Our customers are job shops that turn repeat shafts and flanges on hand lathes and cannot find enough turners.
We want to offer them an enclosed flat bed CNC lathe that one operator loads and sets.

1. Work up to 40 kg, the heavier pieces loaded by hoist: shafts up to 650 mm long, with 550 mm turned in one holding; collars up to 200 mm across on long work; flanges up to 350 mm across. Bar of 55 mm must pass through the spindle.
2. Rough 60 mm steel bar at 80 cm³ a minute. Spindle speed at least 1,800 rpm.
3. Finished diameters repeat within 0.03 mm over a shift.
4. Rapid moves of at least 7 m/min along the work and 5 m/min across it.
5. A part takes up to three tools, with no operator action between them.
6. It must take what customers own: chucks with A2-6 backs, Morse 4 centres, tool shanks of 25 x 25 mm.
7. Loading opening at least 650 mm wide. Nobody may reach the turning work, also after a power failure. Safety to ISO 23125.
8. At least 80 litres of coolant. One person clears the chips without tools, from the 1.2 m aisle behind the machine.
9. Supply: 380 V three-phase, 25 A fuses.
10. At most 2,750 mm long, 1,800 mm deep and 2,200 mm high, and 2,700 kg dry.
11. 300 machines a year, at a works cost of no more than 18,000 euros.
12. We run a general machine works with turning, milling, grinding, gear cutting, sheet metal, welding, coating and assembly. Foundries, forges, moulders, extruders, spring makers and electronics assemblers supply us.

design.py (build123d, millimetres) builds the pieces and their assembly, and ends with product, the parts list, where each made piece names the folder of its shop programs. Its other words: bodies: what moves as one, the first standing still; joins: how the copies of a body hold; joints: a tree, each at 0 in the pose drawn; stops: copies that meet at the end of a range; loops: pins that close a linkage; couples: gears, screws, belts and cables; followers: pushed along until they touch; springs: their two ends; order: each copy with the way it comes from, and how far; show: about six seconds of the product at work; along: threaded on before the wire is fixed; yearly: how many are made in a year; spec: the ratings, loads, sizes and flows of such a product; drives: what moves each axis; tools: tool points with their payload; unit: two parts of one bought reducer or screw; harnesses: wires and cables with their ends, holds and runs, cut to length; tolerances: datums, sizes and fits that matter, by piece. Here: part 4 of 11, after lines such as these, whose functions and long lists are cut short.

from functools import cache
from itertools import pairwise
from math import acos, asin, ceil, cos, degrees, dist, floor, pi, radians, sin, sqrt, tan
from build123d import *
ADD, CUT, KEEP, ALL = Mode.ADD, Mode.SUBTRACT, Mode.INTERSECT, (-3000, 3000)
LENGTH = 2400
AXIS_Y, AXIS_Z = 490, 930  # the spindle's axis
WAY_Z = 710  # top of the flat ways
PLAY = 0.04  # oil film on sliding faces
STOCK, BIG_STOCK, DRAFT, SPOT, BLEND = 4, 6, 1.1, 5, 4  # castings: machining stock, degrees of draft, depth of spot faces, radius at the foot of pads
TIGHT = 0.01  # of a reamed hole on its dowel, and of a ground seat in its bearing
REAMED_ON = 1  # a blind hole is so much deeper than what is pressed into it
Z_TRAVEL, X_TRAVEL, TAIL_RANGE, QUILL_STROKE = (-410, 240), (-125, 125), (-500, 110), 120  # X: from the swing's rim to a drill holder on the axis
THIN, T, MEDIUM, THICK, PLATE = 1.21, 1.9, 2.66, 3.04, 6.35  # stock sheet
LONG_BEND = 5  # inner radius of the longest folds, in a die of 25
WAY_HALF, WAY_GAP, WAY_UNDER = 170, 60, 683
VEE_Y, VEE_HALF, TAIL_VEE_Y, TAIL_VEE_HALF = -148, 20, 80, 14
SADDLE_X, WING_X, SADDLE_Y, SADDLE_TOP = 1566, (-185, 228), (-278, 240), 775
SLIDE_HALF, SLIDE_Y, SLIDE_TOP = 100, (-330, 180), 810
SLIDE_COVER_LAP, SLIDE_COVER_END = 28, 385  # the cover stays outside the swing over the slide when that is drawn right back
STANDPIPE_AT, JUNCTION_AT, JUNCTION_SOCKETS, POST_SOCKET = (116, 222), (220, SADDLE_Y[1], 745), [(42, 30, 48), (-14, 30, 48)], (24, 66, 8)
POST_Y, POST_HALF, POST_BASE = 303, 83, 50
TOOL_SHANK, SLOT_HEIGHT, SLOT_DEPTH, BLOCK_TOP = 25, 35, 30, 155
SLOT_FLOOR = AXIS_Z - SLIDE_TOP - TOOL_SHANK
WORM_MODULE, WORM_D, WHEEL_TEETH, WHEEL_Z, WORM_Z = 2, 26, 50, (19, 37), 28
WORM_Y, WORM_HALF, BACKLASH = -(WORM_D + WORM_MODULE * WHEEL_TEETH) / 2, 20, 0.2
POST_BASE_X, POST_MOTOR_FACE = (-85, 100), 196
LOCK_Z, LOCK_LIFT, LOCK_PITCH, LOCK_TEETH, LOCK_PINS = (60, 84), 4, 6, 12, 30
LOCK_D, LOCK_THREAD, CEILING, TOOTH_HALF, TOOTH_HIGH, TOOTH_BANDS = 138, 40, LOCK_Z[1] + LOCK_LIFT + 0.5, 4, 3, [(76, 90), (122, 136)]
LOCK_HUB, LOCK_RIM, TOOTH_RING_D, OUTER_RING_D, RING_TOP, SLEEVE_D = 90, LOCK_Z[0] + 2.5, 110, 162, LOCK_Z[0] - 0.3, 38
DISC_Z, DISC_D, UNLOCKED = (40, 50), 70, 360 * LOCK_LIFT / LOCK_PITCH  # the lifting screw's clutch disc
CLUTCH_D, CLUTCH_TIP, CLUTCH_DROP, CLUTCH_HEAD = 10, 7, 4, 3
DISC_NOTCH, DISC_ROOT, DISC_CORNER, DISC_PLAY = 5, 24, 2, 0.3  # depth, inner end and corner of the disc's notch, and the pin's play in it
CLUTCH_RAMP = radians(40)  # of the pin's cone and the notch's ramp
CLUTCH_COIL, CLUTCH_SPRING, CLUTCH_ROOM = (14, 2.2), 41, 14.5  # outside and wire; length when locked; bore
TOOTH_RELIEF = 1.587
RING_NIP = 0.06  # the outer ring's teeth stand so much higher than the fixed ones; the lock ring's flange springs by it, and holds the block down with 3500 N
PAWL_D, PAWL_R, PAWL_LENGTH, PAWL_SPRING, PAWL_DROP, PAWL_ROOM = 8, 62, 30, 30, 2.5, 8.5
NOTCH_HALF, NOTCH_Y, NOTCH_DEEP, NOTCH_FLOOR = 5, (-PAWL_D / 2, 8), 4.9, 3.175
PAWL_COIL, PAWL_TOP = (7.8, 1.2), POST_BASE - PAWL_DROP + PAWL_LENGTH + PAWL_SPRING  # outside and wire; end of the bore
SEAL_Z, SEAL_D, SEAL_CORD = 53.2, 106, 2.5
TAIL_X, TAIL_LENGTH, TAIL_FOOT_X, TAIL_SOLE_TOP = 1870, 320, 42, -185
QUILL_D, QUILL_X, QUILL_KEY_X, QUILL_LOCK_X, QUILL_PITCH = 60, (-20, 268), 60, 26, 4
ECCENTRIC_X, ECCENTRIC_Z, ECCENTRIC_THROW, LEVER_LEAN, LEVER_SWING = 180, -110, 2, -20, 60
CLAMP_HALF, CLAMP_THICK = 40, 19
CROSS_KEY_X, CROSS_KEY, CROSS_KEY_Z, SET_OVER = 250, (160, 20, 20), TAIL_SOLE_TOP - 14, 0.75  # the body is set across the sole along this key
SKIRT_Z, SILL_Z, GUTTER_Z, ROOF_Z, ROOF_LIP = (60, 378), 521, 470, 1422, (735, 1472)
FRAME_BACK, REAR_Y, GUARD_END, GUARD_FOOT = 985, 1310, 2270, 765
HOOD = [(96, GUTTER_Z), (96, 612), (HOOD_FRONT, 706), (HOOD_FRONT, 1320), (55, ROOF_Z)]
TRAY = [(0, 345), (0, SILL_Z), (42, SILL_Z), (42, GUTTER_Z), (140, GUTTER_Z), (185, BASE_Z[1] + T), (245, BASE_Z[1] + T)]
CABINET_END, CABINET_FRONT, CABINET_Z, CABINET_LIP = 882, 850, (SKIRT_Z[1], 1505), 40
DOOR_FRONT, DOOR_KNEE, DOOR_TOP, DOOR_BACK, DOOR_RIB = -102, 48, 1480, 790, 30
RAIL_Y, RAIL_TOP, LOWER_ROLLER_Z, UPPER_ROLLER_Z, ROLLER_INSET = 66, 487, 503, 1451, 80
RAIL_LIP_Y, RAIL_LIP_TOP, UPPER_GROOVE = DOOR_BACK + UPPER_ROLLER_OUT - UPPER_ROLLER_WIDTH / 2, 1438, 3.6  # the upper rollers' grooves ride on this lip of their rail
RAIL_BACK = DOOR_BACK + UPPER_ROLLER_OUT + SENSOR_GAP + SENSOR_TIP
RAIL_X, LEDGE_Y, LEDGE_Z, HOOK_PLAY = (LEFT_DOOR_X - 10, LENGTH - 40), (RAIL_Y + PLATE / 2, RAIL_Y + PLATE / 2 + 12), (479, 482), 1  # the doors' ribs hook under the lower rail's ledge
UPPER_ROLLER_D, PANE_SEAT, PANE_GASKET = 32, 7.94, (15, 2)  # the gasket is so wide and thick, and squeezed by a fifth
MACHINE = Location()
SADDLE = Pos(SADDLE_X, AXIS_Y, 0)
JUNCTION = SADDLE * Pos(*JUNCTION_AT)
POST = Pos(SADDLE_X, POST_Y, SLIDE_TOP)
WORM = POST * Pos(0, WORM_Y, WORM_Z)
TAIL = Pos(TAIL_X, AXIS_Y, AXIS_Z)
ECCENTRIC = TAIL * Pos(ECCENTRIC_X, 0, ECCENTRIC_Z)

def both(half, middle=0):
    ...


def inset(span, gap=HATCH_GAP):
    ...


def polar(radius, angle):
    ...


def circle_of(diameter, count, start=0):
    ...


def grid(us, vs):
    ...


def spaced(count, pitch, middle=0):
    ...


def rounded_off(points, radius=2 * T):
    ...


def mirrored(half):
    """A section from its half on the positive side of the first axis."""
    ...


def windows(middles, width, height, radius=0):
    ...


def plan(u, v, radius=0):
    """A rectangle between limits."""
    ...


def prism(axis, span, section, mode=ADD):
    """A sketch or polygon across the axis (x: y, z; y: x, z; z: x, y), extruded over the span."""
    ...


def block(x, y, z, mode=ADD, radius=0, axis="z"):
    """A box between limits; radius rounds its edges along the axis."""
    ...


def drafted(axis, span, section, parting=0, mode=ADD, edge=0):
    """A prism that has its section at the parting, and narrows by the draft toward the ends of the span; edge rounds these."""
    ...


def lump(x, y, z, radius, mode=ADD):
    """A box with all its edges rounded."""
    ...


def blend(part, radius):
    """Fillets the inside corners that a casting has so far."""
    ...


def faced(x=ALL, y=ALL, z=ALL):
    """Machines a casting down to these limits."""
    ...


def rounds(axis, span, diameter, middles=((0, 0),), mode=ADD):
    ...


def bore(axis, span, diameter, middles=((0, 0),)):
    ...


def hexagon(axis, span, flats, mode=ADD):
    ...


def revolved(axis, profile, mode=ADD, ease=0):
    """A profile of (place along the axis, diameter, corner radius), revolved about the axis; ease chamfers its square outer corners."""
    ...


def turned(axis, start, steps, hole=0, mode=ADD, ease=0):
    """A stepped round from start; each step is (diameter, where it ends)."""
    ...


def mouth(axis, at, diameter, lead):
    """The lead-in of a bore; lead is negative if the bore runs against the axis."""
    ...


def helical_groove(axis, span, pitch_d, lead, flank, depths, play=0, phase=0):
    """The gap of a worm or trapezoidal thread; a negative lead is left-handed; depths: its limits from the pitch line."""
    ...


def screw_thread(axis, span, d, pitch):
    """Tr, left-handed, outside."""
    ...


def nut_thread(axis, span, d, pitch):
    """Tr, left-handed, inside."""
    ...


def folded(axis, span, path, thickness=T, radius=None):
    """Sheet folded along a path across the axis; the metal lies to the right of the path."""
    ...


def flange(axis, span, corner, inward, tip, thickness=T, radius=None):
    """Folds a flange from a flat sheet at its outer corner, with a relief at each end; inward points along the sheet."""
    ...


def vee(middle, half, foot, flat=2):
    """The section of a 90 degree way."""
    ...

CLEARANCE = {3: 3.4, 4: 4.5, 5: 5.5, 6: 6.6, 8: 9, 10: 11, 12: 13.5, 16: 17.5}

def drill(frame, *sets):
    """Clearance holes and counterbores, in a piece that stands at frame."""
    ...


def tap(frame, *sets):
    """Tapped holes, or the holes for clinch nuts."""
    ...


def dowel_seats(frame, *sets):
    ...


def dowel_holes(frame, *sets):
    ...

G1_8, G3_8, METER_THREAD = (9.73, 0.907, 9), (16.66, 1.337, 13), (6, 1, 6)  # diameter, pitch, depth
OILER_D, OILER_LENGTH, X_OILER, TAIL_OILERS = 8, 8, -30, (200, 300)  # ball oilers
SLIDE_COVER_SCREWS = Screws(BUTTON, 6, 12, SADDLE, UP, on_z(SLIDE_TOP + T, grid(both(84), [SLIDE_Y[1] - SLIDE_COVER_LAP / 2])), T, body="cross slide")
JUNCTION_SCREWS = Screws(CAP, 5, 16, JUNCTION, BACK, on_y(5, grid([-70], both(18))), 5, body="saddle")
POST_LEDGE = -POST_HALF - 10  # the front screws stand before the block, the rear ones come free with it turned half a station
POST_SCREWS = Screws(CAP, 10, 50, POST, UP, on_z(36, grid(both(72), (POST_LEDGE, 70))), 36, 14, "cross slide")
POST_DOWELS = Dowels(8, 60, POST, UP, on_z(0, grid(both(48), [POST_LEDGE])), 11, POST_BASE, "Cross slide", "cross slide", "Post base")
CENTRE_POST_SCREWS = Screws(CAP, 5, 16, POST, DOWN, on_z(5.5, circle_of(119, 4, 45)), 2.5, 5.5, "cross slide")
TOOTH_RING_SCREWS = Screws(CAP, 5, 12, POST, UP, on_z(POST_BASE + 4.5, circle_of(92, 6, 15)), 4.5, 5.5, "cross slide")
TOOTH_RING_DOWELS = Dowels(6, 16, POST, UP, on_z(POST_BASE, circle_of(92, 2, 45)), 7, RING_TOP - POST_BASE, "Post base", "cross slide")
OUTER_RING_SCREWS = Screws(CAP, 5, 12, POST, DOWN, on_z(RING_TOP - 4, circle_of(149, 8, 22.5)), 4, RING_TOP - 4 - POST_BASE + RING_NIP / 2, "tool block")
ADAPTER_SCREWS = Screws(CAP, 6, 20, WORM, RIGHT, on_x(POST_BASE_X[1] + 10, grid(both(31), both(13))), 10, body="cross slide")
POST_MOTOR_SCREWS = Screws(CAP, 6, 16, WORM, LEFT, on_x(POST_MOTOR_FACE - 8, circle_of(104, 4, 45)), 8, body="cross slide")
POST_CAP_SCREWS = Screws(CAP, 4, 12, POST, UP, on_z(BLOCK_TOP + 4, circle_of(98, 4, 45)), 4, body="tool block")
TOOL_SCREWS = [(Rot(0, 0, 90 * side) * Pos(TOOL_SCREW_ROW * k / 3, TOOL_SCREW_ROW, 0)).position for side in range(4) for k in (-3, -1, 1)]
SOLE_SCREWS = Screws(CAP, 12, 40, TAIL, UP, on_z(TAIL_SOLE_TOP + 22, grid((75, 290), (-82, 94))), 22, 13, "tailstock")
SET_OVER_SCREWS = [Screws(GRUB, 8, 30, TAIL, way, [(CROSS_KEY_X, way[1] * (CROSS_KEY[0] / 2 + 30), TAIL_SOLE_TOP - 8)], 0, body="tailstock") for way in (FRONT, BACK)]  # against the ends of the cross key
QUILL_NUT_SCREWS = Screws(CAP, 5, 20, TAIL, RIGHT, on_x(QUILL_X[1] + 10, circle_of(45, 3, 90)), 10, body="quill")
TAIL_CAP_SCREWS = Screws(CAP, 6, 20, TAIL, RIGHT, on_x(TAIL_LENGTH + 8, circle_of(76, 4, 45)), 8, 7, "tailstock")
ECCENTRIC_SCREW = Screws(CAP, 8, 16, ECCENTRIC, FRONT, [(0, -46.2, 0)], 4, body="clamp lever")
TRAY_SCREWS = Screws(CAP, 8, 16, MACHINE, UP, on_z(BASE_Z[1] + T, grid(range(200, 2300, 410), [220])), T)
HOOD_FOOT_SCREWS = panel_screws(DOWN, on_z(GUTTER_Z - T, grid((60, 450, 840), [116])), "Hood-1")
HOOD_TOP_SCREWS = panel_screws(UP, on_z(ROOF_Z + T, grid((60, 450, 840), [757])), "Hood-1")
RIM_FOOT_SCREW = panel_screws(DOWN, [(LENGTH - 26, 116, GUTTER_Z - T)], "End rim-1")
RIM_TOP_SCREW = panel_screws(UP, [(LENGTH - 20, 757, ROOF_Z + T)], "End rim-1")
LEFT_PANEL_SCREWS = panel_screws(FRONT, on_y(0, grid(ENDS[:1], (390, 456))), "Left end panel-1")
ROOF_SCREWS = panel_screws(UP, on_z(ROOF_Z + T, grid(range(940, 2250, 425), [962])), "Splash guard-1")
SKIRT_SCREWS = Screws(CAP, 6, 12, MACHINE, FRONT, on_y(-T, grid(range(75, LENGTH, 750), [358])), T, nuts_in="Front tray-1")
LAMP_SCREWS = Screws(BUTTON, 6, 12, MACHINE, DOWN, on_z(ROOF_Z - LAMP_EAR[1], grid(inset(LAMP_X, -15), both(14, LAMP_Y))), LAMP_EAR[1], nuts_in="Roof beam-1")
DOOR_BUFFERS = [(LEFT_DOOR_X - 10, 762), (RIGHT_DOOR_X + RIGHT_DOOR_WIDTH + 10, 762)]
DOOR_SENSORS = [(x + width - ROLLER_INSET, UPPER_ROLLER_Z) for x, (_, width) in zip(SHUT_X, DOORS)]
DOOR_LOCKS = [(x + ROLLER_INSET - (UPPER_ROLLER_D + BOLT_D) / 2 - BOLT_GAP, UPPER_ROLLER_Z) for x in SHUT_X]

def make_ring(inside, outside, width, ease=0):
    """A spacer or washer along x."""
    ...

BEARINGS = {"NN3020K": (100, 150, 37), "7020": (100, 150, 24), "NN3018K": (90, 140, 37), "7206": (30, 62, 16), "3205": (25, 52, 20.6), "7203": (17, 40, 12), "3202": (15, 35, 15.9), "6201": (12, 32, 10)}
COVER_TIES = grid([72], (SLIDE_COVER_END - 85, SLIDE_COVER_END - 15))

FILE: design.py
def make_slide_cover():
    """Keeps chips off the cross screw; it passes over the servo, and its skirts reach down to the saddle."""
    rear, half = SLIDE_Y[1], SLIDE_HALF - 5
    with BuildPart() as part:
        folded("x", both(half), [(rear - SLIDE_COVER_LAP, SLIDE_TOP + T), (rear - 4, SLIDE_TOP + T), (rear + 8, SLIDE_TOP + 12), (SLIDE_COVER_END, SLIDE_TOP + 12)])
        for side in (-1, 1):
            flange("y", (rear + 16, SLIDE_COVER_END), (side * half, SLIDE_TOP + 12), (-side, 0), (side * half, SADDLE_TOP + 2))
        prism("z", (SLIDE_TOP, SLIDE_TOP + 12), windows([(x + side, y) for x, y in COVER_TIES for side in both(5)], 3, 6), CUT)
        drill(SADDLE, SLIDE_COVER_SCREWS)
    return part.part


STANDPIPE_HEIGHT, STANDPIPE_BORE, STANDPIPE_FLATS, COCK_HEIGHT = 102, 10, (24, (33, 45)), 46


def make_standpipe():
    """G3/8 male at both ends; the coolant comes up through the saddle."""
    with BuildPart() as part:
        turned("z", -11, [(G3_8[0], -3), (14.5, 0), (28, STANDPIPE_FLATS[1][1]), (20, STANDPIPE_HEIGHT), (14.5, STANDPIPE_HEIGHT + 3), (G3_8[0], STANDPIPE_HEIGHT + 10)], ease=0.8)
        bore("z", ALL, STANDPIPE_BORE)
        for side in (-1, 1):  # for a spanner
            block((side * STANDPIPE_FLATS[0] / 2, side * 20), ALL, STANDPIPE_FLATS[1], CUT)
    return part.part


OIL_HOSE, COOLANT_HOSE = (4, 2.5), (16, 12)  # outside, bore


def elbow_mouth(hose):
    """Where the hose leaves an elbow."""
    return Pos(14 + hose[0], 0, 10 + hose[0] / 2) * Rot(0, 90, 0)


@cache
def make_elbow(port, hose):
    """A swivel elbow, its thread toward -z and its push-in socket toward +x."""
    reach, _, high = elbow_mouth(hose).position
    with BuildPart() as part:
        turned("z", 3 - port[2], [(port[0], 0), (hose[0] + 6, high + hose[0] / 2 + 4)])
        hexagon("z", (0, 5), ceil(port[0] + 4))
        rounds("x", (0, reach), hose[0] + 5, [(0, high)])
        bore("z", (-port[2], high + hose[1] / 2), hose[1])
        bore("x", (0, reach), min(hose[1] - 0.2, 6), [(0, high)])
    return part.part


UNION_HEIGHT = 16


@cache
def make_union():
    """Straight, G1/8 to tube 4."""
    with BuildPart() as part:
        turned("z", 3 - G1_8[2], [(G1_8[0], 0), (10, UNION_HEIGHT)])
        hexagon("z", (0, 8), 13)
        bore("z", ALL, OIL_HOSE[1])
    return part.part


BULKHEAD_Z = (-22, 6)


def make_bulkhead(port, outside):
    with BuildPart() as part:
        rounds("z", (BULKHEAD_Z[0], 0), outside)
        hexagon("z", (0, BULKHEAD_Z[1]), outside + 5)
        turned("z", BULKHEAD_Z[0], [(port[0], BULKHEAD_Z[0] + port[2]), (port[0] - 3, BULKHEAD_Z[1] - port[2]), (port[0], BULKHEAD_Z[1])], mode=CUT)
    return part.part


@cache
def make_metering_plug():
    with BuildPart() as part:
        turned("z", -4.5, [(METER_THREAD[0], 0)], 1)
        hexagon("z", (-2, 0), 3, CUT)
    return part.part


@cache
def make_ball_oiler():
    with BuildPart() as part:
        turned("z", -OILER_LENGTH, [(OILER_D, 0)], 4, ease=0.4)
        with Locations((0, 0, -2.5)):
            Sphere(2.3)
    return part.part


TUBE_CLIP_RISE = 6


@cache
def make_tube_clip():
    with BuildPart() as part:
        block(both(14), both(14), (0, 2), radius=2)
        block(both(4), both(4), (0, TUBE_CLIP_RISE + 4), radius=2, axis="x")
        bore("x", both(4), OIL_HOSE[0], [(0, TUBE_CLIP_RISE)])
    return part.part


COCK_COLLAR = (13, 16)  # it keeps the plug in


def make_coolant_cock():
    with BuildPart() as part:
        hexagon("z", (0, COCK_HEIGHT), 24)
        rounds("x", (0, 20), 16, [(0, COCK_HEIGHT / 2)])
        turned("z", 0, [(16.66, 12), (9, COCK_HEIGHT - 12), (16.66, COCK_HEIGHT)], mode=CUT)
        bore("x", (-8, 20), 12.06, [(0, COCK_HEIGHT / 2)])
        bore("x", inset(COCK_COLLAR, -0.03), 14.06, [(0, COCK_HEIGHT / 2)])
    return part.part


def make_cock_plug():
    with BuildPart() as part:
        rounds("x", (-7.9, 26), 12)
        rounds("x", COCK_COLLAR, 14)
        prism("y", both(3), [(24, -17), (32, -17), (40, 0), (32, 17), (24, 17)])
        bore("z", both(8), 7)
    return part.part


LINK = 17
LINKS = [Pos(0, 0, 18) * Rot(0, -4, 0)]
for bend in (2, 2, 1, 1, 1, 1, 1, 1, 1, 4, 6, 5, 4, 3, 1, 0, 0, 0):
    LINKS.append(LINKS[-1] * Pos(0, 0, LINK) * Rot(0, -bend, 0))


CONNECTOR_HIGH = 14


def make_nozzle_connector():
    with BuildPart() as part:
        hexagon("z", (0, CONNECTOR_HIGH), 22)
        rounds("z", (-10, 0), G3_8[0])
        turned("z", -10, [(8, CONNECTOR_HIGH - 3), (16, CONNECTOR_HIGH)], mode=CUT)
    return part.part


def make_coolant_nozzle():
    """Ball-jointed hose, leaning further toward the chuck with each link but the last two."""
    with BuildPart() as link:
        revolved("z", [(-3, 9.5), (-3, 13), (1, 25), (8, 23), (13, 16), (LINK, 16), (LINK, 8)])
    with BuildPart() as part:
        turned("z", CONNECTOR_HIGH - 3, [(16, 18)], 8)
        add([place * link.part for place in LINKS[:-1]])
    return part.part


def make_nozzle_tip():
    with BuildPart() as part:
        revolved("z", [(-3, 16), (-3, 23), (12, 23), (50, 10), (50, 6), (0, 8), (0, 16)])
    return part.part


def make_junction_box():
    """Its sockets: M23 with a power insert (4 x 630 V, 4 signals) for the X servo, and heavy-duty 10 B (500 V) for the tool post"""
    with BuildPart() as part:
        block((-78, 0), (0, 5), both(28), radius=5, axis="y")
        block(both(62), (0, 60), both(30), radius=5, axis="y")
        (*servo, top), (*post, _) = JUNCTION_SOCKETS
        rounds("z", (30, top), 23, [tuple(servo)])
        prism("z", (30, top), windows([tuple(post)], 73, 43, 4))
        prism("y", (60, POST_SOCKET[1]), windows([POST_SOCKET[::2]], 73, 43, 4))
        drill(JUNCTION, JUNCTION_SCREWS)
    return part.part


# ---------------------------------------------------------------- tool post
POST_BASE_Y, POST_BORES, PLUG_THREAD = (POST_LEDGE - 13, POST_HALF), [(130.04, 8), (108, 42), (72, POST_BASE)], (36, 1.5, 10)
NOTCHES = [Rot(0, 0, 45 + 90 * k) * Pos(PAWL_R, 0, POST_BASE) for k in range(4)]


def pawl_notch():
    """A saw tooth: the pawl seats between the upright wall, which stops the block, and the ramp, which it climbs toward +y."""
    wall, top = NOTCH_Y
    with BuildPart() as part:
        prism("x", both(NOTCH_HALF), [(wall, 0), (wall, -NOTCH_DEEP), (wall + NOTCH_FLOOR, -NOTCH_DEEP), (top, 0)])
        fillet(part.edges().filter_by(Axis.Z), NOTCH_FLOOR / 2)
    return part.part


def make_post_base():
    with BuildPart() as part:
        block(POST_BASE_X, POST_BASE_Y, (0, POST_BASE), radius=4)
        turned("z", 0, POST_BORES, mode=CUT)
        bore("x", POST_BASE_X, BEARINGS["6201"][1], [(WORM_Y, WORM_Z)])
        bore("x", (POST_BASE_X[0], POST_BASE_X[0] + PLUG_THREAD[2]), PLUG_THREAD[0], [(WORM_Y, WORM_Z)])
        with Locations(*NOTCHES):
            add(pawl_notch(), mode=CUT)
        drill(POST, POST_SCREWS)
        tap(POST, CENTRE_POST_SCREWS, TOOTH_RING_SCREWS, ADAPTER_SCREWS)
        dowel_seats(POST, TOOTH_RING_DOWELS)
        dowel_holes(POST, POST_DOWELS)
    return part.part


def make_pawl():
    """Drops into a notch at each station. Its ramp holds the block with 2 N m while the ring lifts, and its wall stops the block when the motor reverses"""
    with BuildPart() as part:
        turned("z", 0, [(PAWL_D - 0.04, PAWL_LENGTH)], ease=0.5)
    return part.part


def make_pawl_spring():
    with BuildPart() as part:
        turned("z", 0, [(PAWL_COIL[0], PAWL_SPRING)], PAWL_COIL[0] - 2 * PAWL_COIL[1])
    return part.part

CLUTCH_RISE = CLUTCH_DROP + LOCK_LIFT  # locked, its head stands so far over the lock ring
CLUTCH_POINT = DISC_Z[1] - CLUTCH_RISE - LOCK_Z[1]  # under its head


def make_clutch_pin():
    """Rides on the clutch disc with 0.8 N m of drag, and drops into its notch at the top of the lift. The notch's wall drives the block round by it; reversed, the ramp takes the block back
    with some 10 N m, and pushes the pin out once the pawl has stopped the block"""
    shank, head = CLUTCH_D - PLAY, CLUTCH_COIL[0]
    with BuildPart() as part:
        revolved("z", [(CLUTCH_POINT, 0), (CLUTCH_POINT, CLUTCH_TIP), (CLUTCH_POINT + (shank - CLUTCH_TIP) / 2 * tan(CLUTCH_RAMP), shank), (0, shank), (0, head), (CLUTCH_HEAD, head), (CLUTCH_HEAD, 0)], ease=0.5)
    return part.part


def make_clutch_spring():
    with BuildPart() as part:
        turned("z", 0, [(CLUTCH_COIL[0], CLUTCH_SPRING)], CLUTCH_COIL[0] - 2 * CLUTCH_COIL[1])
    return part.part


def make_post_seal():
    with BuildPart() as part:
        Torus((SEAL_D + SEAL_CORD) / 2, SEAL_CORD / 2)
    return part.part


CENTRE_ROUNDS, CENTRE_BORE = [(129.87, 8), (25, BLOCK_TOP + 12), (13.8, BLOCK_TOP + 15), (16, BLOCK_TOP + 40)], 10.2


def make_centre_post():
    """Hollow for the leads of the station sensor"""
    with BuildPart() as part:
        turned("z", 0.2, CENTRE_ROUNDS, ease=0.8)
        bore("z", ALL, CENTRE_BORE)
        drill(POST, CENTRE_POST_SCREWS)
    return part.part


WHEEL_BORE, WHEEL_KEY, WHEEL_KEY_FLOOR, POST_FIT = 36, (16, 6, 6), 15, 25.05
WHEEL_KEYWAY = (WHEEL_KEY[1], WHEEL_KEY_FLOOR + WHEEL_KEY[2] + 0.3)


def disc_notch(over=2):
    """A saw tooth in x and z about the clutch pin: the upright wall, the floor and the ramp."""
    top, floor_z = DISC_Z[1] + over, DISC_Z[1] - DISC_NOTCH
    foot, crest = (CLUTCH_TIP / 2 + DISC_PLAY + (z - DISC_Z[1] + CLUTCH_DROP) / tan(CLUTCH_RAMP) for z in (floor_z, top))
    return [(-CLUTCH_D / 2, top), (-CLUTCH_D / 2, floor_z, DISC_CORNER), (foot, floor_z, DISC_CORNER), (crest, top)]


def make_lifting_screw():
    """Tr40 x 6, left-handed, turning on the centre post, in one piece with the clutch disc"""
    with BuildPart() as part:
        turned("z", LOCK_Z[0], [(LOCK_THREAD, CEILING - PLAY)])
        screw_thread("z", (LOCK_Z[0], CEILING), LOCK_THREAD, LOCK_PITCH)
        turned("z", WHEEL_Z[0], [(WHEEL_BORE - 0.03, WHEEL_Z[1] + PLAY), (LOCK_THREAD, DISC_Z[0]), (DISC_D, DISC_Z[1]), (LOCK_THREAD - LOCK_PITCH - 1, LOCK_Z[0])])
        chamfer(part.faces().sort_by(Axis.Z)[0].edges(), 0.5)
        prism("y", (-DISC_D, -DISC_ROOT), disc_notch(), CUT)
        bore("z", ALL, POST_FIT)
        block((WHEEL_KEY_FLOOR, 20), both(WHEEL_KEY[1] / 2), both(WHEEL_KEY[0] / 2, WORM_Z), CUT, 2.99, "x")
    return part.part


def make_worm_wheel():
    """Module 2, 50 teeth, right-handed at the worm's lead angle"""
    pitch_r, width = WORM_MODULE * WHEEL_TEETH / 2, WHEEL_Z[1] - WHEEL_Z[0]
    base_r, twist = pitch_r * cos(radians(20)), degrees(width * WORM_MODULE / WORM_D / pitch_r)

    def half_tooth(r):
        roll = acos(base_r / r)
        return degrees((pi * WORM_MODULE / 2 - BACKLASH) / (2 * pitch_r) + tan(radians(20)) - radians(20) - tan(roll) + roll)

    radii = (pitch_r - 1.25 * WORM_MODULE, pitch_r, pitch_r + WORM_MODULE)
    with BuildSketch(Plane.XY.offset(WHEEL_Z[0])) as teeth:
        with BuildLine():
            for k in range(WHEEL_TEETH):
                middle = -90 - twist / 2 + 360 * k / WHEEL_TEETH
                rising, falling = ([polar(r, middle + s * half_tooth(r)) for r in radii] for s in (-1, 1))
                ThreePointArc(*rising)
                Line(rising[2], falling[2])
                ThreePointArc(*falling)
                Line(falling[0], polar(radii[0], middle + 360 / WHEEL_TEETH - half_tooth(radii[0])))
        make_face()
    with BuildPart() as part:
        add(Solid.extrude_linear_with_rotation(teeth.sketch.face(), (0, 0, WHEEL_Z[0]), (0, 0, width), twist))
        bore("z", WHEEL_Z, WHEEL_BORE)
        mouth("z", WHEEL_Z[1], WHEEL_BORE, -0.8)
        block((0, WHEEL_KEYWAY[1]), both(WHEEL_KEYWAY[0] / 2), WHEEL_Z, CUT)
    return part.part


WORM_BEARING_X = inset(POST_BASE_X, 14)


def make_worm():
    """One start, right-handed, self-locking at 4.4 degrees"""
    left, right = WORM_BEARING_X
    with BuildPart() as part:
        turned("x", left, [(12, left + 10), (17, -WORM_HALF), (WORM_D + 2 * WORM_MODULE, WORM_HALF), (17, right), (12, POST_MOTOR_FACE - 33)], ease=0.5)
        helical_groove("x", both(WORM_HALF), WORM_D, pi * WORM_MODULE, 20, (-1.25 * WORM_MODULE, 1.2 * WORM_MODULE))
    return part.part


PLUG_PINS = circle_of(28, 2)


def make_worm_plug():
    with BuildPart() as part:
        revolved("x", [(-6, 0), (-6, 41), (-4.5, 44), (0, 44), (0, 33.8), (2.5, 33.8), (2.5, 36), (8.5, 36), (9.5, 34), (9.5, 31.5), (14, 31.5), (14, 26), (11, 26), (11, 0)])
        bore("x", (-6, -2), 4, PLUG_PINS)  # for a pin spanner
    return part.part


def face_teeth(high):
    """Radial 90 degree teeth under the plane where the two rings meet; at full height, the grooves for them, with a relief for the grinding wheel."""
    tip = [(TOOTH_HALF - high, LOCK_Z[0] - high)] if high < TOOTH_HALF else [(TOOTH_RELIEF / 2, LOCK_Z[0] - high + rise) for rise in (0, TOOTH_RELIEF / 2)]
    with BuildPart() as tooth:
        prism("x", (30, POST_HALF), mirrored([*tip, (TOOTH_HALF, LOCK_Z[0])]))
    return [Rot(0, 0, 360 * k / LOCK_TEETH) * tooth.part for k in range(LOCK_TEETH)]


def make_tooth_ring():
    with BuildPart() as part:
        turned("z", POST_BASE, [(TOOTH_RING_D, RING_TOP)], POST_BORES[-1][0], ease=0.4)
        turned("z", SEAL_Z - 1.7, [(TOOTH_RING_D, SEAL_Z + 1.7)], SEAL_D, CUT)  # O-ring against the outer tooth ring
        add(face_teeth(TOOTH_HALF), mode=CUT)
        drill(POST, TOOTH_RING_SCREWS)
        dowel_holes(POST, TOOTH_RING_DOWELS)
    return part.part


BLOCK_DOWELS, PAWL_AT = circle_of(2 * LOCK_PINS, 2, 45), polar(PAWL_R, 45)
CLUTCH_AT = polar(LOCK_PINS, UNLOCKED - 90)  # unlocked, the disc's notch stands under it
CLUTCH_TOP = LOCK_Z[1] + CLUTCH_RISE + CLUTCH_HEAD + CLUTCH_SPRING
BLOCK_UNDER, SLEEVE_Z, DOWEL_TOP, DOWEL_SLIDE = POST_BASE + 0.3, (CEILING - PLAY, BLOCK_TOP - 8), CEILING + 16, 10.2
BLOCK_BORES = [(OUTER_RING_D, RING_TOP), (LOCK_D + 0.6, LOCK_RIM + LOCK_LIFT + 2.5), (LOCK_HUB + 1, CEILING + 0.5), (SLEEVE_D, SLEEVE_Z[1] - 0.3), (42.5, BLOCK_TOP)]


def make_outer_tooth_ring():
    """The block's sole; the lock ring's teeth span it and the fixed ring, and press it on the base. Half of the nip is drawn at its sole, half at its teeth"""
    sole, inside = POST_BASE - RING_NIP / 2, TOOTH_RING_D + 0.4
    with BuildPart() as part:
        turned("z", sole, [(OUTER_RING_D - 0.4, RING_TOP)], inside, ease=0.4)  # the teeth centre it before its screws are tightened
        mouth("z", sole, inside, 1)
        with Locations((0, 0, RING_NIP / 2)):
            add(face_teeth(TOOTH_HALF), mode=CUT)
        bore("z", ALL, PAWL_D, [PAWL_AT])
        drill(POST, OUTER_RING_SCREWS)
    return part.part


def make_thrust_sleeve():
    """The block turns on it, and it takes the lifting screw's thrust past the block to the upper bearing"""
    return make_ring(POST_FIT, SLEEVE_D - 0.05, SLEEVE_Z[1] - SLEEVE_Z[0], 0.5)


def make_lock_ring():
    """The nut of the lifting screw: down, its hub's teeth seat in the fixed ring and those of its springy flange in the outer one; up, it carries the block round by two dowels"""
    inner, outer = TOOTH_BANDS
    with BuildPart() as part:
        add(face_teeth(TOOTH_HIGH))
        turned("z", POST_BASE, [(outer[1], LOCK_Z[0])], inner[0], KEEP)
        turned("z", POST_BASE, [(outer[0], LOCK_Z[0])], inner[1], CUT)
        revolved("z", [(LOCK_Z[0], 0), (LOCK_Z[0], LOCK_D), (LOCK_RIM, LOCK_D), (LOCK_RIM, LOCK_HUB, 2), (LOCK_Z[1], LOCK_HUB), (LOCK_Z[1], 0)], ease=0.5)
        bore("z", LOCK_Z, LOCK_THREAD - LOCK_PITCH)
        mouth("z", LOCK_Z[0], LOCK_THREAD - LOCK_PITCH, 4)
        mouth("z", LOCK_Z[1], LOCK_THREAD - LOCK_PITCH, -4)
        nut_thread("z", LOCK_Z, LOCK_THREAD, LOCK_PITCH)
        bore("z", LOCK_Z, DOWEL_SLIDE, BLOCK_DOWELS)
        bore("z", LOCK_Z, PAWL_ROOM, [PAWL_AT])
        bore("z", LOCK_Z, CLUTCH_D, [CLUTCH_AT])
    return part.part


def make_tool_block():
    with BuildPart() as part:
        block(both(POST_HALF), both(POST_HALF), (BLOCK_UNDER, SLOT_FLOOR), radius=3)
        block(both(POST_HALF - SLOT_DEPTH), both(POST_HALF - SLOT_DEPTH), (SLOT_FLOOR, BLOCK_TOP))
        block(both(POST_HALF), both(POST_HALF), (SLOT_FLOOR + SLOT_HEIGHT, BLOCK_TOP), radius=3)
        turned("z", BLOCK_UNDER, BLOCK_BORES, mode=CUT)
        mouth("z", BLOCK_UNDER, BLOCK_BORES[0][0], 0.5)
        bore("z", (CEILING, DOWEL_TOP), 10 - TIGHT, BLOCK_DOWELS)
        bore("z", (LOCK_RIM, PAWL_TOP), PAWL_ROOM, [PAWL_AT])
        bore("z", (PAWL_TOP, BLOCK_TOP), 5, [PAWL_AT])  # oil runs down the pawl to the teeth and the seat
        bore("z", (BLOCK_TOP - OILER_LENGTH - REAMED_ON, BLOCK_TOP), OILER_D - TIGHT, [PAWL_AT])
        bore("z", (CEILING, CLUTCH_TOP), CLUTCH_ROOM, [CLUTCH_AT])
        bore("z", (SLOT_FLOOR + SLOT_HEIGHT, BLOCK_TOP), 12, [(p.X, p.Y) for p in TOOL_SCREWS])
        tap(POST, POST_CAP_SCREWS, OUTER_RING_SCREWS)
    return part.part


CAP_ROOM, MAGNET_AT, SENSOR_FOOT = 47, (24, 0), 21


def make_post_cap():
    """Covers the station sensor and carries its magnet."""
    with BuildPart() as part:
        revolved("z", [(0, 76), (0, 108), (4, 108), (4, 86), (52, 86, 8), (52, 0), (CAP_ROOM, 0), (CAP_ROOM, 76)])
        bore("z", (CAP_ROOM, CAP_ROOM + 3), 6.1, [MAGNET_AT])
        drill(POST * Pos(0, 0, BLOCK_TOP), POST_CAP_SCREWS)
    return part.part


def make_station_sensor():
    """A Hall switch stands at each station, and the cap's magnet passes over them. The disc is timed by turning it on its thread, and locked by the nut under it"""
    with BuildPart() as part:
        turned("z", SENSOR_FOOT, [(26, 30), (62, 34), (20, 45)], 8)
        prism("z", (34, 45), windows(circle_of(2 * MAGNET_AT[0], 4), 6, 6, 1))
        bore("z", (SENSOR_FOOT, 42), 16)
    return part.part


ADAPTER_BORES, ADAPTER_WINDOW = [(26, POST_BASE_X[1] + 10), (32, POST_MOTOR_FACE - 4), (60.04, POST_MOTOR_FACE)], ((POST_MOTOR_FACE - 54, POST_MOTOR_FACE - 12), both(13))


def make_motor_adapter():
    start = POST_BASE_X[1]
    with BuildPart() as part:
        block((start, start + 10), both(39), (-24, 22), radius=4, axis="x")
        block((start + 10, POST_MOTOR_FACE), both(24), (-24, 22))
        block((start + 22, POST_MOTOR_FACE), both(24), (-24, 42))
        block((POST_MOTOR_FACE - 8, POST_MOTOR_FACE), both(46), both(46), radius=6, axis="x")
        rounds("x", (start - 4, start), 31.95)
        turned("x", start - 4, ADAPTER_BORES, mode=CUT)
        block(*ADAPTER_WINDOW, (-24, 0), CUT, 7)  # to tighten the coupling
        drill(WORM, ADAPTER_SCREWS, POST_MOTOR_SCREWS)
    return part.part


def make_post_motor_case():
    with BuildPart() as part:
        block((0, 12), both(46), both(46), radius=6, axis="x")
        prism("x", (12, 122), [polar(48, a + b) for a in range(0, 360, 90) for b in (-26, 26)])
        with Locations(*[Rot(90 * k, 0, 0) * Pos(70, y, 48 * cos(radians(26))) for k in range(4) for y in spaced(4, 10)]):  # between its cooling ribs
            Box(104, 5, 4, mode=CUT)
        revolved("x", [(-3, 0), (-3, 60), (122, 60), (122, 84), (140, 84, 12), (140, 0)])
        block((25, 80), (40, 68), both(25), radius=5, axis="y")  # terminal box
        bore("x", (-3, 100), 12.06)
        tap(WORM * Pos(POST_MOTOR_FACE, 0, 0), POST_MOTOR_SCREWS)
    return part.part


@cache
def make_tool_screw():
    """Square head with collar, M12 x 55; the origin is its point."""
    with BuildPart() as part:
        turned("z", 0, [(8.5, 5), (12, 55), (19, 59)])
        block(both(6), both(6), (59, 72), radius=1.5)
    return part.part


def make_turning_tool():
    """Shank 25 x 25 with an 80 degree insert; the origin is under its point"""
    with BuildPart() as part:
        prism("z", (0, TOOL_SHANK), [(-150, -32), (-8, -32), (-3, -3), (-28, -3), (-34, -7), (-150, -7)])
        prism("z", (TOOL_SHANK - 4.76, TOOL_SHANK), [(0, 0, 0.8), (-12.8, -1.1), (-13.9, -13.9), (-1.1, -12.8)])
    return part.part


def make_wrench():
    """The socket key of the tool screws."""
    with BuildPart() as part:
        revolved("z", [(0, 0), (0, 27), (24, 27), (32, 18), (88, 18), (92, 26), (114, 26, 4), (114, 0)])
        block(both(6.1), both(6.1), (0, 15), CUT)
        rounds("x", both(80), 9, [(0, 102)])
    return part.part


# ---------------------------------------------------------------- tailstock
LEVER_Y, LEVER_D, LEVER_LENGTH, LEVER_STOP_R, LEVER_HUB, LEVER_ROOT, LEVER_THREAD = 64, 22, 250, 75, 38, 20, (-8, 14)
LEVER_STOP = (ECCENTRIC * Rot(0, LEVER_LEAN + LEVER_SWING, 0) * Pos(LEVER_D / 2 + 5, 0, LEVER_STOP_R)).position - TAIL.position
CRANK = polar(ECCENTRIC_THROW, 70)  # clamped, the eccentric stands 20 degrees short of its top
CRANK_D, CRANK_Y, EYE_THREAD = 24, (-16, 23), (-182, -125)


TAIL_TOP, TAIL_HALF, TAIL_WEB, TAIL_FOOT_HALF, TAIL_CORES = 55, 50, 42, 110, [((62, 138), both(24)), ((224, 300), both(24))]
EYE_BORE, EYE_TOP, ECCENTRIC_BORES, LOCK_SEAT, STOP_PIN_Y = 44.1, ECCENTRIC_Z + 32, (18, 30), 35, 27


def tailstock_casting():
    left, right, sole, foot = -STOCK, TAIL_LENGTH + STOCK + 1, TAIL_SOLE_TOP - STOCK - 1, TAIL_SOLE_TOP + 36
    half = [(TAIL_FOOT_HALF, sole - 1, 0), (TAIL_FOOT_HALF, foot - 2.5, 5), (TAIL_WEB - 1, foot - 1, 8), (TAIL_WEB - 1, -26, 4), (TAIL_HALF, -25, 4), (TAIL_HALF, TAIL_TOP - 0.5, 7)]
    with BuildSketch() as boss:
        with Locations((ECCENTRIC_X, ECCENTRIC_Z)):
            Circle(24)
    with BuildPart() as part:
        drafted("y", both(TAIL_FOOT_HALF + 5), [(left, 70), (left, -46, 10), (TAIL_FOOT_X, -95, 30), (TAIL_FOOT_X, sole), (right, sole), (right, 70)])
        prism("x", ALL, [*half, (0, TAIL_TOP + 0.5), *((-y, z, r) for y, z, r in half[::-1])], KEEP)
        drafted("y", both(TAIL_WEB + STOCK), boss.sketch, edge=1.5)
        drafted("y", (-TAIL_WEB, -32), plan((95, 230), (-62, -36), 5), -TAIL_WEB, CUT, 3)
        for x, y in TAIL_CORES:
            lump(x, y, (sole - 20, -70), 12, CUT)
        bore("x", ALL, QUILL_D - 2 * BIG_STOCK)
        bore("z", (sole, EYE_TOP - STOCK), EYE_BORE - 2 * STOCK, [(ECCENTRIC_X, 0)])
        blend(part, 3)
    return part.part


def cross_keyway(span, length):
    prism("z", span, Pos(CROSS_KEY_X, 0) * Rot(0, 0, 90) * windows([(0, 0)], length, CROSS_KEY[1], CROSS_KEY[1] / 2), CUT)


def make_tailstock_body():
    eccentric = [(ECCENTRIC_X, ECCENTRIC_Z)]
    with BuildPart() as part:
        add(tailstock_casting())
        faced(x=(0, TAIL_LENGTH), z=(TAIL_SOLE_TOP, ALL[1]))
        bore("x", ALL, QUILL_D)
        mouth("x", 0, QUILL_D, 0.8)
        bore("z", (0, LOCK_SEAT), 10.3, [(QUILL_LOCK_X, 0)])
        bore("z", (LOCK_SEAT, ALL[1]), 12, [(QUILL_LOCK_X, 0)])
        bore("z", (0, ALL[1]), 4, grid(TAIL_OILERS, [0]))
        bore("z", (TAIL_TOP - OILER_LENGTH - REAMED_ON, ALL[1]), OILER_D - TIGHT, grid(TAIL_OILERS, [0]))
        bore("y", (0, TAIL_HALF), 12, [(QUILL_KEY_X, 0)])
        bore("z", (TAIL_SOLE_TOP, EYE_TOP), EYE_BORE, [(ECCENTRIC_X, 0)])
        for side, d in zip((-1, 1), ECCENTRIC_BORES):
            bore("y", (side * TAIL_WEB, side * TAIL_HALF), 50, eccentric)
            bore("y", (0, side * TAIL_WEB), d, eccentric)
        bore("y", (STOP_PIN_Y - REAMED_ON, TAIL_WEB), 10 - TIGHT, [(LEVER_STOP.X, LEVER_STOP.Z)])
        cross_keyway((TAIL_SOLE_TOP, CROSS_KEY_Z + CROSS_KEY[2]), CROSS_KEY[0])
        drill(TAIL, SOLE_SCREWS)
        tap(TAIL, TAIL_CAP_SCREWS)
    return part.part


SOLE_Z, SOLE_RELIEF = (WAY_Z - AXIS_Z + PLAY, TAIL_SOLE_TOP), 6.35
SOLE_HOLLOW = ((3 - WAY_GAP, TAIL_FOOT_HALF + 10), SOLE_Z[0] + 1.5)  # y and ceiling: only the front flat and the vee's flanks bear
SOLE_KEYWAY = (CROSS_KEY_Z - 0.2, CROSS_KEY[0] + 2 * SET_OVER)  # floor and length


def tailstock_sole_casting():
    with BuildPart() as part:
        drafted("z", inset(SOLE_Z, -STOCK), plan((TAIL_FOOT_X, TAIL_LENGTH + STOCK), both(TAIL_FOOT_HALF), 10), sum(SOLE_Z) / 2, edge=3)
    return part.part


def make_tailstock_sole():
    with BuildPart() as part:
        add(tailstock_sole_casting())
        faced(x=(0, TAIL_LENGTH), z=SOLE_Z)
        block(ALL, SOLE_HOLLOW[0], (SOLE_Z[0], SOLE_HOLLOW[1]), CUT)
        prism("x", ALL, vee(TAIL_VEE_Y, TAIL_VEE_HALF, SOLE_Z[0]), CUT)
        block(ALL, both(SOLE_RELIEF / 2, TAIL_VEE_Y), (SOLE_Z[0], SOLE_Z[0] + TAIL_VEE_HALF), CUT)
        bore("z", SOLE_Z, CLEARANCE[16], [(ECCENTRIC_X, 0)])
        cross_keyway((SOLE_KEYWAY[0], TAIL_SOLE_TOP), SOLE_KEYWAY[1])
        tap(TAIL, SOLE_SCREWS, *SET_OVER_SCREWS)
    return part.part


MT4, MT4_TAPER, MT4_DEPTH, MT4_DRILL = 31.267, 0.0519, 107, 26
TANG_SHANK, TANG_WALL, TANG_SLOT, EJECTOR_D = 117.5, 12, (12.2, 25), 11  # DIN 228 B: a tang 11.9 x 24.5 ends so deep, in the slot of a wall behind the taper
TANG_SECTION = mirrored([(3, -TANG_SLOT[1] / 2), (TANG_SLOT[0] / 2, 1.3 - TANG_SLOT[1] / 2), (TANG_SLOT[0] / 2, TANG_SLOT[1] / 2 - 1.3), (3, TANG_SLOT[1] / 2)])
QUILL_BORE, QUILL_NUT_D, QUILL_NUT_X, QUILL_GROOVE = MT4_DRILL, 32, (QUILL_X[1] - 28, QUILL_X[1] + 10), (8, 26)  # the groove's width, and its floor from the axis
CENTRE_SHANK, EJECT = 102.5, 18  # wound back past its stroke, the quill drives a tang, and further on a centre, against the screw's end
EJECTOR_X = QUILL_X[0] + TANG_SHANK + 0.5
QUILL_THREAD, QUILL_THREAD_X, KEY_WAY = 20, (EJECTOR_X + EJECT + 6, 290), (QUILL_KEY_X + (QUILL_STROKE - EJECT) / 2, QUILL_STROKE + EJECT + QUILL_GROOVE[0])  # the groove's middle and length
THREAD_LEAD_IN = 2.5  # nut and screw are chamfered past the root of the thread at both ends
TICKS, TICK_WIDTH, TICK_FLOOR = {8: range(0, QUILL_STROKE + 1, 10), 5: range(5, QUILL_STROKE, 10)}, 0.8, 29.6  # by their length


def make_quill():
    """MT4 socket, with a slot that drives the tang."""
    (nose, end), seat = QUILL_X, QUILL_NUT_X[0] - 2
    wall = (nose + MT4_DEPTH, nose + MT4_DEPTH + TANG_WALL)
    with BuildPart() as part:
        revolved("x", [(nose, MT4), (nose, QUILL_D - 3), (nose + 1.5, QUILL_D - 0.03), (end - 1, QUILL_D - 0.03), (end, QUILL_D - 2), (end, QUILL_NUT_D),
                       (seat, QUILL_NUT_D), (seat, QUILL_BORE), (wall[1], QUILL_BORE), (wall[1], 0), (wall[0], 0), (wall[0], MT4_DRILL), (nose + (MT4 - MT4_DRILL) / MT4_TAPER, MT4_DRILL)])
        prism("x", wall, TANG_SECTION, CUT)
        prism("y", (QUILL_GROOVE[1], QUILL_D), windows([(KEY_WAY[0], 0)], KEY_WAY[1], QUILL_GROOVE[0], QUILL_GROOVE[0] / 2), CUT)
        for length, places in TICKS.items():  # scale
            prism("z", (TICK_FLOOR, QUILL_D), Rot(0, 0, -90) * windows(grid([0], places), length, TICK_WIDTH, TICK_WIDTH / 2), CUT)
        tap(TAIL, QUILL_NUT_SCREWS)
    return part.part


def make_dead_centre():
    """MT4 shank, 60 degree point; drawn driven home."""
    gauge = MT4 + 2 * TIGHT
    with BuildPart() as part:
        revolved("x", [(-55, 0), (-27.7, gauge + 5 * MT4_TAPER), (-5, gauge + 5 * MT4_TAPER), (CENTRE_SHANK, gauge - CENTRE_SHANK * MT4_TAPER), (CENTRE_SHANK, 0)])
    return part.part


def make_quill_key():
    """A dog-point screw; the end of its groove stops the quill at full stroke."""
    with BuildPart() as part:
        turned("y", 26.5, [(QUILL_GROOVE[0] - 0.12, 31), (12, TAIL_HALF)], ease=0.8)
        hexagon("y", (44, 50), 6, CUT)
    return part.part


def make_quill_nut():
    with BuildPart() as part:
        turned("x", QUILL_NUT_X[0], [(QUILL_NUT_D - 0.03, QUILL_X[1]), (57, QUILL_NUT_X[1])], ease=0.8)
        bore("x", QUILL_NUT_X, QUILL_THREAD - QUILL_PITCH)
        for face, way in zip(QUILL_NUT_X, (1, -1)):
            mouth("x", face, QUILL_THREAD - QUILL_PITCH, way * THREAD_LEAD_IN)
        nut_thread("x", QUILL_NUT_X, QUILL_THREAD, QUILL_PITCH)
        drill(TAIL, QUILL_NUT_SCREWS)
    return part.part


WHEEL_X, COLLAR_X, HANDWHEEL_KEY_FLOOR, HANDWHEEL_KEYWAY = (TAIL_LENGTH + 30.1, TAIL_LENGTH + 65), (298, 305), 4.5, (5, 9.8)
WHEEL_PLAY = 0.3  # end play of the screw, between the cap and the hub of the handwheel


def make_quill_screw():
    """Tr20 x 4, left-handed."""
    with BuildPart() as part:
        rounds("x", QUILL_THREAD_X, QUILL_THREAD)
        chamfer(part.edges().filter_by(GeomType.CIRCLE), THREAD_LEAD_IN)
        screw_thread("x", QUILL_THREAD_X, QUILL_THREAD, QUILL_PITCH)
        turned("x", EJECTOR_X, [(EJECTOR_D, QUILL_THREAD_X[0] + 1)], ease=0.8)
        turned("x", QUILL_THREAD_X[1] - 1, [(15, COLLAR_X[0]), (32, COLLAR_X[1]), (16.97, WHEEL_X[0]), (14.98, WHEEL_X[1] - 1), (9.5, WHEEL_X[1] + 2), (12, WHEEL_X[1] + 16)], ease=0.8)
        prism("z", (HANDWHEEL_KEY_FLOOR, 9), windows([(sum(WHEEL_X) / 2, 0)], 25, 5, 2.5), CUT)
    return part.part


def make_tailstock_cap():
    with BuildPart() as part:
        turned("x", TAIL_LENGTH - 6, [(QUILL_D - 0.04, TAIL_LENGTH), (92, TAIL_LENGTH + 15), (44, WHEEL_X[0] - WHEEL_PLAY)], 17, ease=0.8)
        drill(TAIL, TAIL_CAP_SCREWS)
    return part.part


RIM_X, RIM_D, WEB_X, WEB_HOLES, CRANK_AT = (WHEEL_X[0] + 14, WHEEL_X[1] + 3), 160, WHEEL_X[0] + 23.5, (28.5, circle_of(82, 5, 54)[2:]), (0, -69)  # the holes balance the handle


def handwheel_casting():
    (a, b), (c, d), rim = inset(WHEEL_X, 1 - STOCK), inset(RIM_X, 1 - STOCK), RIM_D + 2 * STOCK
    with BuildPart() as part:
        revolved("x", [(a, 0), (a, 41), (WEB_X - 7.5, 43, 4), (WEB_X - 1.5, 124, 3), (c, 126), (c, rim - 2, 6), (WEB_X, rim), (d, rim - 2, 4), (d, 120), (WEB_X + 6.5, 118, 3), (WEB_X + 1.5, 43, 4), (b, 41), (b, 0)])
    return part.part


def make_handwheel():
    (a, b), (c, d) = WHEEL_X, RIM_X
    with BuildPart() as part:
        add(handwheel_casting())
        revolved("x", [(a, 15), (a, 80), (c, 80), (c, RIM_D, 8), (d, RIM_D, 4), (d, 80), (b, 80), (b, 15)], KEEP)
        bore("x", ALL, *WEB_HOLES)
        block(ALL, both(HANDWHEEL_KEYWAY[0] / 2), (0, HANDWHEEL_KEYWAY[1]), CUT)  # keyed hub 15
        bore("x", (d - 15, d), 8, [CRANK_AT])
    return part.part


def make_handle_spindle():
    with BuildPart() as part:
        turned("x", -12, [(8, 0), (14, 5), (9, 66), (12, 71)], ease=0.5)
        hexagon("x", (67, 71), 5, CUT)
    return part.part


def make_wheel_handle():
    """It revolves on its spindle."""
    with BuildPart() as part:
        revolved("x", [(5.2, 9.1), (5.2, 14), (15, 14, 20), (55, 24, 30), (72, 17, 2), (72, 12.5), (65.8, 12.5), (65.8, 9.1)])
    return part.part


def make_lock_pad():
    with BuildPart() as part:
        turned("z", QUILL_D / 2, [(10, 38)], ease=0.5)
    return part.part


HANDLE_TURN, HANDLE_LEAN, HANDLE_ROOT = -20, 62, 10
LOCK_HANDLE = Pos(0, 0, 81) * Rot(0, 0, HANDLE_TURN) * Rot(0, HANDLE_LEAN, 0)
HANDLE_THREAD, HANDLE_SPOT_D = (10, -4), 14  # along the handle, from the spot face inward


def make_lock_screw():
    with BuildPart() as part:
        revolved("z", [(38, 0), (38, 12), (55, 12), (55, 9.5), (58, 9.5), (58, 24), (96, 24, 4), (96, 0)], ease=0.8)
        with Locations(LOCK_HANDLE * Pos(0, 0, HANDLE_THREAD[0] + 2 * SPOT)):
            CounterBoreHole(HANDLE_ROOT / 2, HANDLE_SPOT_D / 2, 2 * SPOT, 2 * SPOT + HANDLE_THREAD[0] - HANDLE_THREAD[1])
    return part.part


def make_lock_handle():
    with BuildPart() as part:
        revolved("z", [(0, 0), (0, HANDLE_ROOT), (19, HANDLE_ROOT), (19, 12), (72, 17, 5), (72, 0)], ease=0.8)
    return part.part


def make_eccentric_shaft():
    with BuildPart() as part:
        turned("y", -42.2, [(ECCENTRIC_BORES[0] - PLAY, CRANK_Y[1]), (ECCENTRIC_BORES[1] - PLAY, 42.1), (LEVER_HUB, LEVER_Y + 18)], ease=0.8)
        rounds("y", CRANK_Y, CRANK_D, [CRANK])
        with Locations(Pos(0, LEVER_Y, 0) * Rot(0, LEVER_LEAN, 0)):
            Cylinder(LEVER_ROOT / 2, 2 * LEVER_HUB, mode=CUT)
        tap(ECCENTRIC, ECCENTRIC_SCREW)
    return part.part


def make_eccentric_washer():
    return make_ring(8.4, 28, 4, 0.5)


def make_clamp_lever():
    with BuildPart() as part:
        turned("z", LEVER_THREAD[0], [(LEVER_ROOT, LEVER_THREAD[1]), (16.4, LEVER_HUB / 2), (LEVER_D, LEVER_LENGTH), (7.8, LEVER_LENGTH + 3), (10, LEVER_LENGTH + 15)], ease=0.8)
    return part.part


def make_ball_knob():
    with BuildPart() as part:
        with Locations((0, 0, 14)):
            Sphere(16)
        bore("z", (-5, 0), 32)
        bore("z", (0, 17), 10)
    return part.part


def make_eye_bolt():
    """The eccentric runs in the slot of its head."""
    with BuildPart() as part:
        turned("z", EYE_THREAD[0], [(16, -28), (44, 28)], ease=1.2)
        prism("y", both(22), windows([(0, CRANK[1])], CRANK_D + 5, CRANK_D + 0.06, CRANK_D / 2 + 0.03), CUT)
    return part.part


def make_clamp_plate():
    """Its tongue runs between the ways; it is screwed up the eye bolt to set the lever, and a nut locks it."""
    with BuildPart() as part:
        block(both(CLAMP_HALF), both(92), (-CLAMP_THICK, 0), radius=6)
        block(both(CLAMP_HALF), both(WAY_GAP - 0.5), (0, 6))
        bore("z", (-CLAMP_THICK, 6), 16)
    return part.part


# ---------------------------------------------------------------- guards
END_FRONT = [(0, SKIRT_Z[1]), (0, SILL_Z, LONG_BEND + T), (HOOD[0][0], SILL_Z), (*HOOD[1], T), *rounded_off(HOOD[2:]), (ROOF_LIP[0], ROOF_Z), ROOF_LIP]
HOOD_PATH = [(132, GUTTER_Z), *HOOD, (775, ROOF_Z)]


def make_front_tray():
    """The white band, the gutter with the lower door rail, and the slope that drains into the base."""
    with BuildPart() as part:
        folded("x", (T, LENGTH - T), TRAY, T, LONG_BEND)
        for x in ((0, 38), (LENGTH - 38, LENGTH)):
            block(x, (0, T), (TRAY[0][1], SKIRT_Z[1]), CUT)
        drill(MACHINE, TRAY_SCREWS, HOOD_FOOT_SCREWS, RIM_FOOT_SCREW, LEFT_PANEL_SCREWS)
        tap(MACHINE, SKIRT_SCREWS)
    return part.part


def make_sill():
    with BuildPart() as part:
        folded("x", (38, LENGTH - 40), [(-THIN, 468), (-THIN, SILL_Z + THIN), (35, SILL_Z + THIN)], THIN, LONG_BEND + T)
    return part.part


def make_lower_rail():
    with BuildPart() as part:
        block(RAIL_X, both(PLATE / 2, RAIL_Y), (GUTTER_Z, RAIL_TOP))
        prism("y", both(PLATE, RAIL_Y), windows(grid(range(400, 2300, 300), [GUTTER_Z]), 40, 10, 3), CUT)  # the gutter drains through these
    return part.part


def make_rail_ledge():
    """Welded behind the lower rail, so that no door can be lifted off it"""
    with BuildPart() as part:
        block(RAIL_X, LEDGE_Y, LEDGE_Z)
    return part.part

def make_upper_rail():
    """Its lip guides the doors' rear edges past sensors and locks; its top flange keeps the rollers on the lip"""
    foot, head, lip = ROOF_Z + T, UPPER_ROLLER_Z + UPPER_ROLLER_D / 2 + HOOK_PLAY + MEDIUM, RAIL_LIP_Y - MEDIUM / 2
    with BuildPart() as part:
        folded("x", RAIL_X, [(DOOR_BACK + 6, head), (RAIL_BACK, head), (RAIL_BACK, foot), (lip, foot), (lip, RAIL_LIP_TOP)], MEDIUM)
        bore("y", (RAIL_BACK - MEDIUM, RAIL_BACK), 12.3, DOOR_SENSORS)
        bore("y", (RAIL_BACK - MEDIUM, RAIL_BACK), 16.3, DOOR_LOCKS)
    return part.part


def make_roof_beam():
    with BuildPart() as part:
        folded("x", (T, LENGTH - T), [(FRAME_BACK, ROOF_Z), (ROOF_LIP[0], ROOF_Z), ROOF_LIP])
        block((0, CABINET_END + 1), (CABINET_FRONT - 1, FRAME_BACK), (ROOF_Z, ROOF_Z + T), CUT)
        bore("z", (ROOF_Z, ROOF_Z + T), 6.6, DOOR_BUFFERS)
        drill(MACHINE, HOOD_TOP_SCREWS, RIM_TOP_SCREW, ROOF_SCREWS)
        tap(MACHINE, LAMP_SCREWS)
    return part.part
